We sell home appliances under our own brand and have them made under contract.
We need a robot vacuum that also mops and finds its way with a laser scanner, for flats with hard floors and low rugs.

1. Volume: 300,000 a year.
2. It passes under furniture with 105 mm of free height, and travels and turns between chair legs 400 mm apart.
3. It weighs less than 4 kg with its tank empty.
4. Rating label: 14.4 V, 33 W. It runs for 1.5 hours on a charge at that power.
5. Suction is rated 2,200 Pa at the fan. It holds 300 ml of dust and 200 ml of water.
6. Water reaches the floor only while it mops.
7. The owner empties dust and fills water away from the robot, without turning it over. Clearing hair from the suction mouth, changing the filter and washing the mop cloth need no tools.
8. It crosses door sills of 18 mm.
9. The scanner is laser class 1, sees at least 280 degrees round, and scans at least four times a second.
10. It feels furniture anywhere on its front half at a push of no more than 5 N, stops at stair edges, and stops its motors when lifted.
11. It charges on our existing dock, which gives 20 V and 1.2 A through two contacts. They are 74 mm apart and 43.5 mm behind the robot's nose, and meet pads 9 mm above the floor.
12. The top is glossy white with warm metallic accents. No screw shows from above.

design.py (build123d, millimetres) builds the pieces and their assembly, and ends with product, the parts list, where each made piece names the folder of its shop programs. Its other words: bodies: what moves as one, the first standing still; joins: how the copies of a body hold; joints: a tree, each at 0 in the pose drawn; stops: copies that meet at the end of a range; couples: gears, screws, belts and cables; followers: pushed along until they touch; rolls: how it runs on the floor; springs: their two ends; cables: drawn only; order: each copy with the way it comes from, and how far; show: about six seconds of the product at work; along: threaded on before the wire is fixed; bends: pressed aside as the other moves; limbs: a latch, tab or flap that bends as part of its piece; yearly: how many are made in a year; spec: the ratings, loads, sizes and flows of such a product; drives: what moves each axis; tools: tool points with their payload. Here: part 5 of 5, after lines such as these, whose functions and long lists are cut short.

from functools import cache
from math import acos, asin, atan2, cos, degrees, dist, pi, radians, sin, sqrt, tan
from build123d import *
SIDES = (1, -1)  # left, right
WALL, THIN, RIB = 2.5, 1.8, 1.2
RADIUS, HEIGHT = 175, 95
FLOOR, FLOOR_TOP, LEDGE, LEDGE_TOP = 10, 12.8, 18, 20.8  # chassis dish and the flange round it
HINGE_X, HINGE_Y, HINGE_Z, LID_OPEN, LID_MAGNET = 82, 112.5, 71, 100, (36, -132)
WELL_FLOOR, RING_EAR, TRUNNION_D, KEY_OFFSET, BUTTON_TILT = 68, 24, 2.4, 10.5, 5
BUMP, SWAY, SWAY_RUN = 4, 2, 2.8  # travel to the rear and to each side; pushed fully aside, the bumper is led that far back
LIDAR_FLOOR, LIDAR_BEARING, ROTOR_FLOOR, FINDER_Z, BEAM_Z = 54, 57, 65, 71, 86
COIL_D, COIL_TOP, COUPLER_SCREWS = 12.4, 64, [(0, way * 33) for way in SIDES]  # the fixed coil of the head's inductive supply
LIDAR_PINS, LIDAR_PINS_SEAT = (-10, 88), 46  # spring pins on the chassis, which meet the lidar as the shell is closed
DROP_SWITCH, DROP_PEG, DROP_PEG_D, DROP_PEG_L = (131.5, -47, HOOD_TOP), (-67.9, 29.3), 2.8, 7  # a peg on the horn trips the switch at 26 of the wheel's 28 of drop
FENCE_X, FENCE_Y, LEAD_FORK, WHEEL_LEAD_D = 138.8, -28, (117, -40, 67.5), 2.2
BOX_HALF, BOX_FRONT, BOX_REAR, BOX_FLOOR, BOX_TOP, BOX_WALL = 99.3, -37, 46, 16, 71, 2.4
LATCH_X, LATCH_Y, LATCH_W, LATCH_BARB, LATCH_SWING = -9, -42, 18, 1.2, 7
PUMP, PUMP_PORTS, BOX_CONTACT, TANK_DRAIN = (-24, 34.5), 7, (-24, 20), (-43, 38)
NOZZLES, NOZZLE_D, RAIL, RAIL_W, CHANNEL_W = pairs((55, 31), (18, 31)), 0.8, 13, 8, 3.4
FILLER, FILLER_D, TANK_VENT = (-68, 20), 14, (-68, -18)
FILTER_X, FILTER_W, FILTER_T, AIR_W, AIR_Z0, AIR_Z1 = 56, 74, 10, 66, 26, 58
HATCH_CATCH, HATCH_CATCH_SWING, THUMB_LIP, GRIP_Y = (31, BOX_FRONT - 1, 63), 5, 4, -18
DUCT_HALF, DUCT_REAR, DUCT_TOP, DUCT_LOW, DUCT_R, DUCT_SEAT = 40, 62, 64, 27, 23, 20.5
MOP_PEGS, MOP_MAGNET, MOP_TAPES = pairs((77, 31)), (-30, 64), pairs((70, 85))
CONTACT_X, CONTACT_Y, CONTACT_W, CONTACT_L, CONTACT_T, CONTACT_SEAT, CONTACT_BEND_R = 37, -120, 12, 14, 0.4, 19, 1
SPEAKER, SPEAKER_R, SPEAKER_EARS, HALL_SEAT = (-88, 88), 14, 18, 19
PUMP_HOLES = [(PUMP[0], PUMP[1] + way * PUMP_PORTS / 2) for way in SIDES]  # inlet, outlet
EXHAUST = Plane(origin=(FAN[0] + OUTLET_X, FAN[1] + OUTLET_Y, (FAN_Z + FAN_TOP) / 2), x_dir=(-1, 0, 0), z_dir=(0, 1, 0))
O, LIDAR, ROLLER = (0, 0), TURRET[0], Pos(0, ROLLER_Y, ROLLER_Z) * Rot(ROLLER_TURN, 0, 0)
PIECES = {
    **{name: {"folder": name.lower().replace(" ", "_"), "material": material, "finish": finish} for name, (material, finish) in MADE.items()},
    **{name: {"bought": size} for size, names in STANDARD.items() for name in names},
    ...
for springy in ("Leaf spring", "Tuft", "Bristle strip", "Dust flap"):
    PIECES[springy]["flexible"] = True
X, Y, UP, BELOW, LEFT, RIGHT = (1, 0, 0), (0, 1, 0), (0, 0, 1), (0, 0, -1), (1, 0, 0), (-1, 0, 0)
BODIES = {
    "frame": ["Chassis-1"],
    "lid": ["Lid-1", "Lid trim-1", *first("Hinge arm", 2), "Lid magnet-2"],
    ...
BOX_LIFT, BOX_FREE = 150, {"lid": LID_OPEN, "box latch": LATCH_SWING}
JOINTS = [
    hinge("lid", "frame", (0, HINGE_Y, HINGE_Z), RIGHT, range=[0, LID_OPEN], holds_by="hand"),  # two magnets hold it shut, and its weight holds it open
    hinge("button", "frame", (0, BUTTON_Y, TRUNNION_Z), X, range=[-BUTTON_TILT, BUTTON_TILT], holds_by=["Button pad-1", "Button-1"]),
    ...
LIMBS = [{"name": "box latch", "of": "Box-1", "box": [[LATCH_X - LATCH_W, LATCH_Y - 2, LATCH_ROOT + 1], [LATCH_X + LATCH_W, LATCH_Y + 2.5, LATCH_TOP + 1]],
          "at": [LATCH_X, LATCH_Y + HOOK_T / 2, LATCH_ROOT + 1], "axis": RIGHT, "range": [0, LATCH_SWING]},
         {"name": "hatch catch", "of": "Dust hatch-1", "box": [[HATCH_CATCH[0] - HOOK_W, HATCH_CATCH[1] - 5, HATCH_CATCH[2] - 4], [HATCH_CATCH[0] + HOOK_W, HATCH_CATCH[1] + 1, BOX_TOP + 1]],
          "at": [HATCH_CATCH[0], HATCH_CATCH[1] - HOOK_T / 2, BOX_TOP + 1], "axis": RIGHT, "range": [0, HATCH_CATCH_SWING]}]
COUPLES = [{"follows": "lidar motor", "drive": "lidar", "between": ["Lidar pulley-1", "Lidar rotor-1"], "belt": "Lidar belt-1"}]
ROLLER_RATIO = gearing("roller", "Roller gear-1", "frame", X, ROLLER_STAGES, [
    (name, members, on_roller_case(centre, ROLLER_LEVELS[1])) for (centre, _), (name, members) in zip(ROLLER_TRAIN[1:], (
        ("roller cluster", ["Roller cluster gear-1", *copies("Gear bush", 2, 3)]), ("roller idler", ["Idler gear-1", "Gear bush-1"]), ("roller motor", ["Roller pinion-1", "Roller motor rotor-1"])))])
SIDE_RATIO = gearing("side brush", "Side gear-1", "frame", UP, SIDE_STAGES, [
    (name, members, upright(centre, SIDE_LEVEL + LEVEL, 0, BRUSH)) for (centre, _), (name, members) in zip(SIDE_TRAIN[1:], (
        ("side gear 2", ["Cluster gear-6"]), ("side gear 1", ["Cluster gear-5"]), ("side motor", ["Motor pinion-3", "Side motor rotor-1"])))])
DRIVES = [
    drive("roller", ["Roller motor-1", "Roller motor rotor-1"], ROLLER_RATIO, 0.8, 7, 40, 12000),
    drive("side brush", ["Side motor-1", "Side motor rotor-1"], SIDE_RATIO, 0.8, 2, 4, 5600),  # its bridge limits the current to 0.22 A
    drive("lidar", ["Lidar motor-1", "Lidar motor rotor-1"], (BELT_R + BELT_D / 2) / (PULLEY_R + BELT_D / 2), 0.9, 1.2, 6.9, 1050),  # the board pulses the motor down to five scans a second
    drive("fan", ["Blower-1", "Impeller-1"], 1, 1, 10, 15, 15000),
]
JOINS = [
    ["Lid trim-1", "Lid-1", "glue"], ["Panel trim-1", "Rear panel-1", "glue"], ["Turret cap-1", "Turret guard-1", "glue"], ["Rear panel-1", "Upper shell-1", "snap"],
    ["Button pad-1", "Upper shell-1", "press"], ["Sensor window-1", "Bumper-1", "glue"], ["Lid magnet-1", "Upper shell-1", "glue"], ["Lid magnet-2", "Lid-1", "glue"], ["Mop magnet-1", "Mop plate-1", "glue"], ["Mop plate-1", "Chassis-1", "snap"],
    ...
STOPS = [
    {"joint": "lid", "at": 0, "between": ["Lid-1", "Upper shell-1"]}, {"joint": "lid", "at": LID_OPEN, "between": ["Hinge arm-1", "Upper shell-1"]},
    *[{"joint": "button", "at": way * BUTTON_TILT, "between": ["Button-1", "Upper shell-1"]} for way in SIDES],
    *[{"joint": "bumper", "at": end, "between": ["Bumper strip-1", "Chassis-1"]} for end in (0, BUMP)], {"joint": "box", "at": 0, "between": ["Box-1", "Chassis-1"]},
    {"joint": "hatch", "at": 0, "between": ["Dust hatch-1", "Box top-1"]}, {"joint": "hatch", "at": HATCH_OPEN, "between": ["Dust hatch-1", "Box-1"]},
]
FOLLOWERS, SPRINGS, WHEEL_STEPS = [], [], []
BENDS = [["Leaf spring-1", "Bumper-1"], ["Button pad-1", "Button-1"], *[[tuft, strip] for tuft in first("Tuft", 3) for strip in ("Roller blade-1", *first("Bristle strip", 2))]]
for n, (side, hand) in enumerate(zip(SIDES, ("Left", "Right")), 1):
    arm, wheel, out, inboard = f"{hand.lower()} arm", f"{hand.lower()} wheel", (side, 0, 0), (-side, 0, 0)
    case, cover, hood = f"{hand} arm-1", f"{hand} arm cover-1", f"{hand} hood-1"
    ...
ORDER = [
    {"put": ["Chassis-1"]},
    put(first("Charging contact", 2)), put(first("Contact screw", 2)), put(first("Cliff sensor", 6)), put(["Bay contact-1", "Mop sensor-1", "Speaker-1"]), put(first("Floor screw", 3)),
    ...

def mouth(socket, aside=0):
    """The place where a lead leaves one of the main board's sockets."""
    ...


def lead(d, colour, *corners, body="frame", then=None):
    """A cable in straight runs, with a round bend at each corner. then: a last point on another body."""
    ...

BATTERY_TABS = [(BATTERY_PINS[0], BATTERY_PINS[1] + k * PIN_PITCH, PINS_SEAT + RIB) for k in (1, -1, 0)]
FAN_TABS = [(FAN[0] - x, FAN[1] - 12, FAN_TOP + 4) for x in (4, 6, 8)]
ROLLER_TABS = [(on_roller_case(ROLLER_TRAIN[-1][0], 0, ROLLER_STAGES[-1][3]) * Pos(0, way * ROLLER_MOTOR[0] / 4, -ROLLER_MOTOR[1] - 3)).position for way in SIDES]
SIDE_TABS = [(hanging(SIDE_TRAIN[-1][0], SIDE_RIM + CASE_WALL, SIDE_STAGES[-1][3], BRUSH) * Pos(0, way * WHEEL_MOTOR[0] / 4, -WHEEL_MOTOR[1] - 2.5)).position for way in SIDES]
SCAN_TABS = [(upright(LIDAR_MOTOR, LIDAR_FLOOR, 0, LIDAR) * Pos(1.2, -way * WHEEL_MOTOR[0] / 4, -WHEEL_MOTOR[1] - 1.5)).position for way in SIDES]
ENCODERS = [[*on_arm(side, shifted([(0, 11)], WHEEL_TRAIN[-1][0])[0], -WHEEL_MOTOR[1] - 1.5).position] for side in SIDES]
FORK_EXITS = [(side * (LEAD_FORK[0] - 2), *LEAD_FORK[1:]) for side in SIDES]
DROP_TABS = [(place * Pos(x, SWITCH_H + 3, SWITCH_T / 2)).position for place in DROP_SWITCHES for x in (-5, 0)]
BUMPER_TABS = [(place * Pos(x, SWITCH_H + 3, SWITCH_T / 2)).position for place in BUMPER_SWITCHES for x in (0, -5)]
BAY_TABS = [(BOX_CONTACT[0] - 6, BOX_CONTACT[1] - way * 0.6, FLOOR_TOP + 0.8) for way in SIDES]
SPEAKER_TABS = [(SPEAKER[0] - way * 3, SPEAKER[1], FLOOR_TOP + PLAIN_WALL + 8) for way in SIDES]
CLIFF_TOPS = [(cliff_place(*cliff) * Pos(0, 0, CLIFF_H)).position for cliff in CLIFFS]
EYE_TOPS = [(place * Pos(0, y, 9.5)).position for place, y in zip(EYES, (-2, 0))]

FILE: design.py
CONTACT_LUGS = [(side * CONTACT_X + 4.2, CONTACT_Y, CONTACT_SEAT + CONTACT_T) for side in SIDES]

# Supply rails
#   CELLS 14.4 V (12 to 16.8): the pack, through its protection board, the spring pins, their leads and a 5 A fuse; its third lead is its thermistor
#   VBAT  2.3 A in use, 4 A at most: CELLS through the main switch, which the start key closes and the controller holds; open, the pack gives under 0.05 mA
#   DOCK  20 V, 1.2 A: the dock, through the two contacts and their wires to the BQ24610, which charges even a flat pack by itself
#   +5V   5 V, 1 A: TPS5430 step-down converter from VBAT or DOCK, through a diode each
#   +3V3  3.3 V, 0.4 A: AMS1117 from +5V
# Loads and inputs, each with its cable, which is named after its socket on the main board
#   wheel motors, 0.2 A, held to 0.85 A     a DRV8870 bridge each, on VBAT       "left wheel", "right wheel"
#   wheel encoders, drop switches           controller's inputs, on +3V3         the same sockets; a wheel that hangs free stops all motors
#   roller motor, 0.65 A, held to 2.2 A     DRV8870 bridge on VBAT, sensed       "roller"
#   side brush motor, 0.1 A, held to 0.22 A DRV8870 bridge on VBAT, sensed       "side brush"
#   blower, 1.5 A                           its own driver, PWM and tachometer   "fan"
#   lidar motor, 0.12 A                     AO3400A with a diode, on +5V         "lidar", through the spring pins and the coupler's board
#   range finder and its light fork         Wi-Fi module's serial port, on +5V   "lidar", through the spring pins and the coupler; an AO3401A switches the lidar off
#   pump, 0.12 A                            AO3400A with a diode, on +5V         "pump", through the box's contacts, which also tell that the box is in
#   bumper switches, cliff and wall sensors controller's inputs, on +3V3         "left sensors", "right sensors", and "left rear", "right rear" for the cliff sensors behind the mop
#   dock receiver, mop sensor               controller's inputs, on +3V3         "dock", "mop sensor"
#   speaker, 1 W                            PAM8302 on +5V                       "speaker"
#   start and stop key, home key            on the board, under the button; a watchdog resets a silent controller, which opens the main switch
CABLES = [
    lead(1.8, "red", mouth("battery", 3), (28, -82, 58), BATTERY_TABS[0]),
    lead(1.8, "black", mouth("battery", -3), (28, -88, 58), BATTERY_TABS[1]),
    lead(1, "white", mouth("battery"), (28, -85, 58), BATTERY_TABS[2]),
    lead(1.4, "red", mouth("charging", 1), (71, -136, 58), (64, -136, 48), (41, -120, 23), CONTACT_LUGS[0]),
    lead(1.4, "black", mouth("charging", -1), (68, -136, 58), (-33, -120, 31), CONTACT_LUGS[1]),
    lead(WHEEL_LEAD_D, "black", mouth("left wheel", -1), (108, -117, 58), (127, -88, LEAD_FORK[2]), (127, *LEAD_FORK[1:]), FORK_EXITS[0], then=["left arm", ENCODERS[0], BELOW]),
    lead(WHEEL_LEAD_D, "black", mouth("right wheel", 1), (-112, -101, 58), (-127, -72, LEAD_FORK[2]), (-127, *LEAD_FORK[1:]), FORK_EXITS[1], then=["right arm", ENCODERS[1], BELOW]),
    lead(1, "white", mouth("left wheel", -3), (108, -119, 55), (122.5, -84, 62), (122.5, -37.5, 63), DROP_TABS[0]),
    lead(1, "black", mouth("left wheel", -4.3), (108, -121, 53), (121, -84, 62), (121, -33, 63), (DROP_SWITCH[0], -33, 63), DROP_TABS[1]),
    lead(1, "white", mouth("right wheel", 3), (-116, -105, 57), (-122.5, -76, 62), (-122.5, -37.5, 63), DROP_TABS[2]),
    lead(1, "black", mouth("right wheel", 4.3), (-108, -106, 56), (-121, -76, 63), (-121, -33, 63), (-DROP_SWITCH[0], -33, 63), DROP_TABS[3]),
    lead(1.4, "red", mouth("roller", -1.25), (24, -74, 58), (30, -77, 47), ROLLER_TABS[0]),
    lead(1.4, "black", mouth("roller", 1.25), (23, -72, 58), ROLLER_TABS[1]),
    lead(1.2, "red", mouth("side brush", -0.7), (-90, -112, 58), (-85, -88, 64), SIDE_TABS[0]),
    lead(1.2, "black", mouth("side brush", 0.7), (-73, -117, 58), (-99, -95, 67), SIDE_TABS[1]),
    lead(1.4, "red", mouth("fan", 3), (84, -50, 60), (108, -35, 67.6), (135.3, -24, 67.6), (135.3, 32, 67.6), (60, 92, 62), FAN_TABS[0]),
    lead(1.4, "black", mouth("fan", 1), (84, -53, 61), (108, -37, 67.6), (137, -25, 67.6), (137, 35, 67.6), (58, 92, 61), FAN_TABS[1]),
    lead(1.6, "blue", mouth("fan", -2), (84, -57, 62), (108, -38, 65.6), (136, -25, 65.6), (136, 38, 65.6), (56, 91, 58), FAN_TABS[2]),
    lead(2, "black", mouth("lidar"), (-84, -59, 58), (-108, -36, 65), (-136.6, -25, 65), (-136.6, 40, 65), (-100, 58, 56), (LIDAR_PINS[0], 60, 48.5), (LIDAR_PINS[0], LIDAR_PINS[1] - 6.5, 48.5)),
    *[lead(1.2, colour, tab, (-13, tab.Y, tab.Z), (-13, tab.Y, LIDAR_FLOOR - RIB)) for colour, tab in zip(("red", "black"), SCAN_TABS)],
    lead(2, "black", (*LIDAR, COIL_TOP + 2), (*LIDAR, FINDER_Z), body="lidar"),
    lead(1, "red", mouth("pump", 0.6), (-76, -90, 58), (-98, -71, 58), (-98, -15, 14), (-81, 7, 14), BAY_TABS[0]),
    lead(1, "black", mouth("pump", -0.6), (-74, -89, 58), (-100, -67, 58), (-100, -4, 14), (-100, 4, 14), BAY_TABS[1]),
    *[lead(1, colour, (x, BOX_CONTACT[1], BOX_FLOOR + 4), (x, BOX_CONTACT[1], 62), (x, PUMP[1], 62), (x, PUMP[1], BOX_FLOOR + BOX_WALL + 36), body="box")
      for colour, x in (("red", PUMP[0] - 3), ("black", PUMP[0] + 3))],
    lead(1, "red", mouth("speaker", 0.6), (-80, -80, 58), (-108, -38, 68), (-137.2, -26, 68), (-137.2, 32, 68), (-96, 88, 53), SPEAKER_TABS[0]),
    lead(1, "black", mouth("speaker", -0.6), (-77, -79, 58), (-107, -37, 68), (-136, -25, 68), (-136, 28, 68), (-85, 88, 50), SPEAKER_TABS[1]),
    lead(1.6, "white", mouth("mop sensor"), (-77, -70, 58), (-107, -35, 67.4), (-134.4, -24, 67.4), (-134.4, 39, 67.4), (-40, 70, 67), (*MOP_MAGNET, HALL_SEAT + RIB)),
    lead(1.6, "white", mouth("dock"), (0, -154, 58), EYE_TOPS[0]),
    lead(1.6, "white", mouth("right sensors", -3), (-32, -155, 58), (-45, -155, 58), (-135, -84, 61), EYE_TOPS[1]),
    lead(1, "yellow", mouth("left sensors", -3), (26, -153, 58), (29, -153, 52), (61, -123, 36), (68, -123, 33), BUMPER_TABS[0]),
    lead(1, "black", mouth("left sensors", -1.7), (27, -152, 57), (27, -152, 51), (41, -133, 33), (63, -133, 33), BUMPER_TABS[1]),
    lead(1, "yellow", mouth("right sensors", 4), (-25, -153, 58), (-25, -153, 50), (-52, -132, 37), (-68, -132, 33), BUMPER_TABS[2]),
    lead(1, "black", mouth("right sensors", 2.7), (-26, -155, 58), (-30, -155, 54), (-50, -133, 33), (-63, -133, 33), BUMPER_TABS[3]),
    lead(1.6, "grey", mouth("left sensors"), (29, -157, 58), CLIFF_TOPS[0]),
    lead(1.6, "grey", mouth("right sensors", 1), (-28, -153, 57), CLIFF_TOPS[1]),
    lead(1.6, "grey", mouth("left sensors", 2), (31, -152, 58), (38, -156, 58), (104, -114, 65), (152, -68, 65), (159, -20, 34), CLIFF_TOPS[2]),
    lead(1.6, "grey", mouth("right sensors", -1), (-30, -157, 58), (-41, -157, 62), (-152, -69, 62), (-159, -20, 34), CLIFF_TOPS[3]),
    *[lead(1.6, "grey", mouth(socket), (side * 86, -48, 58.5), (side * 103, -38.5, 61.6), (side * 120, -30.3, 61.6), (side * 136, -30.3, 61.6), (side * 136, 38, 61.6),
           (side * 101, 118, 57), (side * 101, 130, 57), (top.X, top.Y, 57), top) for side, socket, top in zip(SIDES, ("left rear", "right rear"), CLIFF_TOPS[4:])],
]

product = {
    "name": "Robot vacuum and mop with laser scanner",
    "yearly": 300000,
    "pieces": PIECES,
    "bodies": BODIES,
    "joins": JOINS,
    "joints": JOINTS,
    "limbs": LIMBS,
    "stops": STOPS,
    "couples": COUPLES,
    "followers": FOLLOWERS,
    "drives": DRIVES,
    "springs": SPRINGS,
    "bends": BENDS,
    "cables": CABLES,
    "rolls": {"along": [0, -1, 0], "wheels": [["left wheel", "Tyre-1"], ["right wheel", "Tyre-2"], ["caster wheel", "Caster wheel-1"]]},
    "tools": [{"on": "Box-1", "at": [FILLER[0], 0, (BOX_FLOOR + BOX_TOP) / 2], "payload_kg": 0.2}],
    "order": ORDER,
    "show": [
        {"move": {"button": BUTTON_TILT}, "seconds": 0.3},
        {"move": {"button": 0, "roll": 300, "lidar": 1440, "side brush": 720, "roller": 1440, "fan": 3600}, "seconds": 2.6, "steady": True},
        {"move": {"bumper": BUMP}, "seconds": 0.3},
        {"move": {"bumper": 0, "roll": 220, "lidar": 1800, "side brush": 1080}, "seconds": 0.9},
        {"move": {"lid": LID_OPEN}, "seconds": 0.8},
        {"move": {"box latch": LATCH_SWING}, "seconds": 0.1},
        {"move": {"box": BOX_LIFT}, "seconds": 0.7},
        {"move": {"hatch catch": HATCH_CATCH_SWING}, "seconds": 0.1},
        {"move": {"hatch": 100}, "seconds": 0.5},
    ],
    "spec": {"size": [2 * RADIUS, 2 * RADIUS, HEIGHT], "grams": 3400, "volts": 14.4, "watts": 33, "run_hours": 1.5, "flows": [
        {"of": "water", "bar": 0.01, "in": [*TANK_DRAIN, BOX_FLOOR + 1], "out": [*PUMP_HOLES[0], BOX_FLOOR + 1], "bore": 1.2},
        {"of": "water", "bar": 0.1, "in": [*PUMP_HOLES[1], BOX_FLOOR + 1], "out": [*NOZZLES[0], FLOOR], "bore": 0.7},
        {"of": "air", "bar": 0.022, "in": [FILTER_X, DUCT_REAR - 7, (AIR_Z0 + AIR_Z1) / 2], "out": [*(EXHAUST.origin - (0, 2, 0))], "bore": 5}]},
}
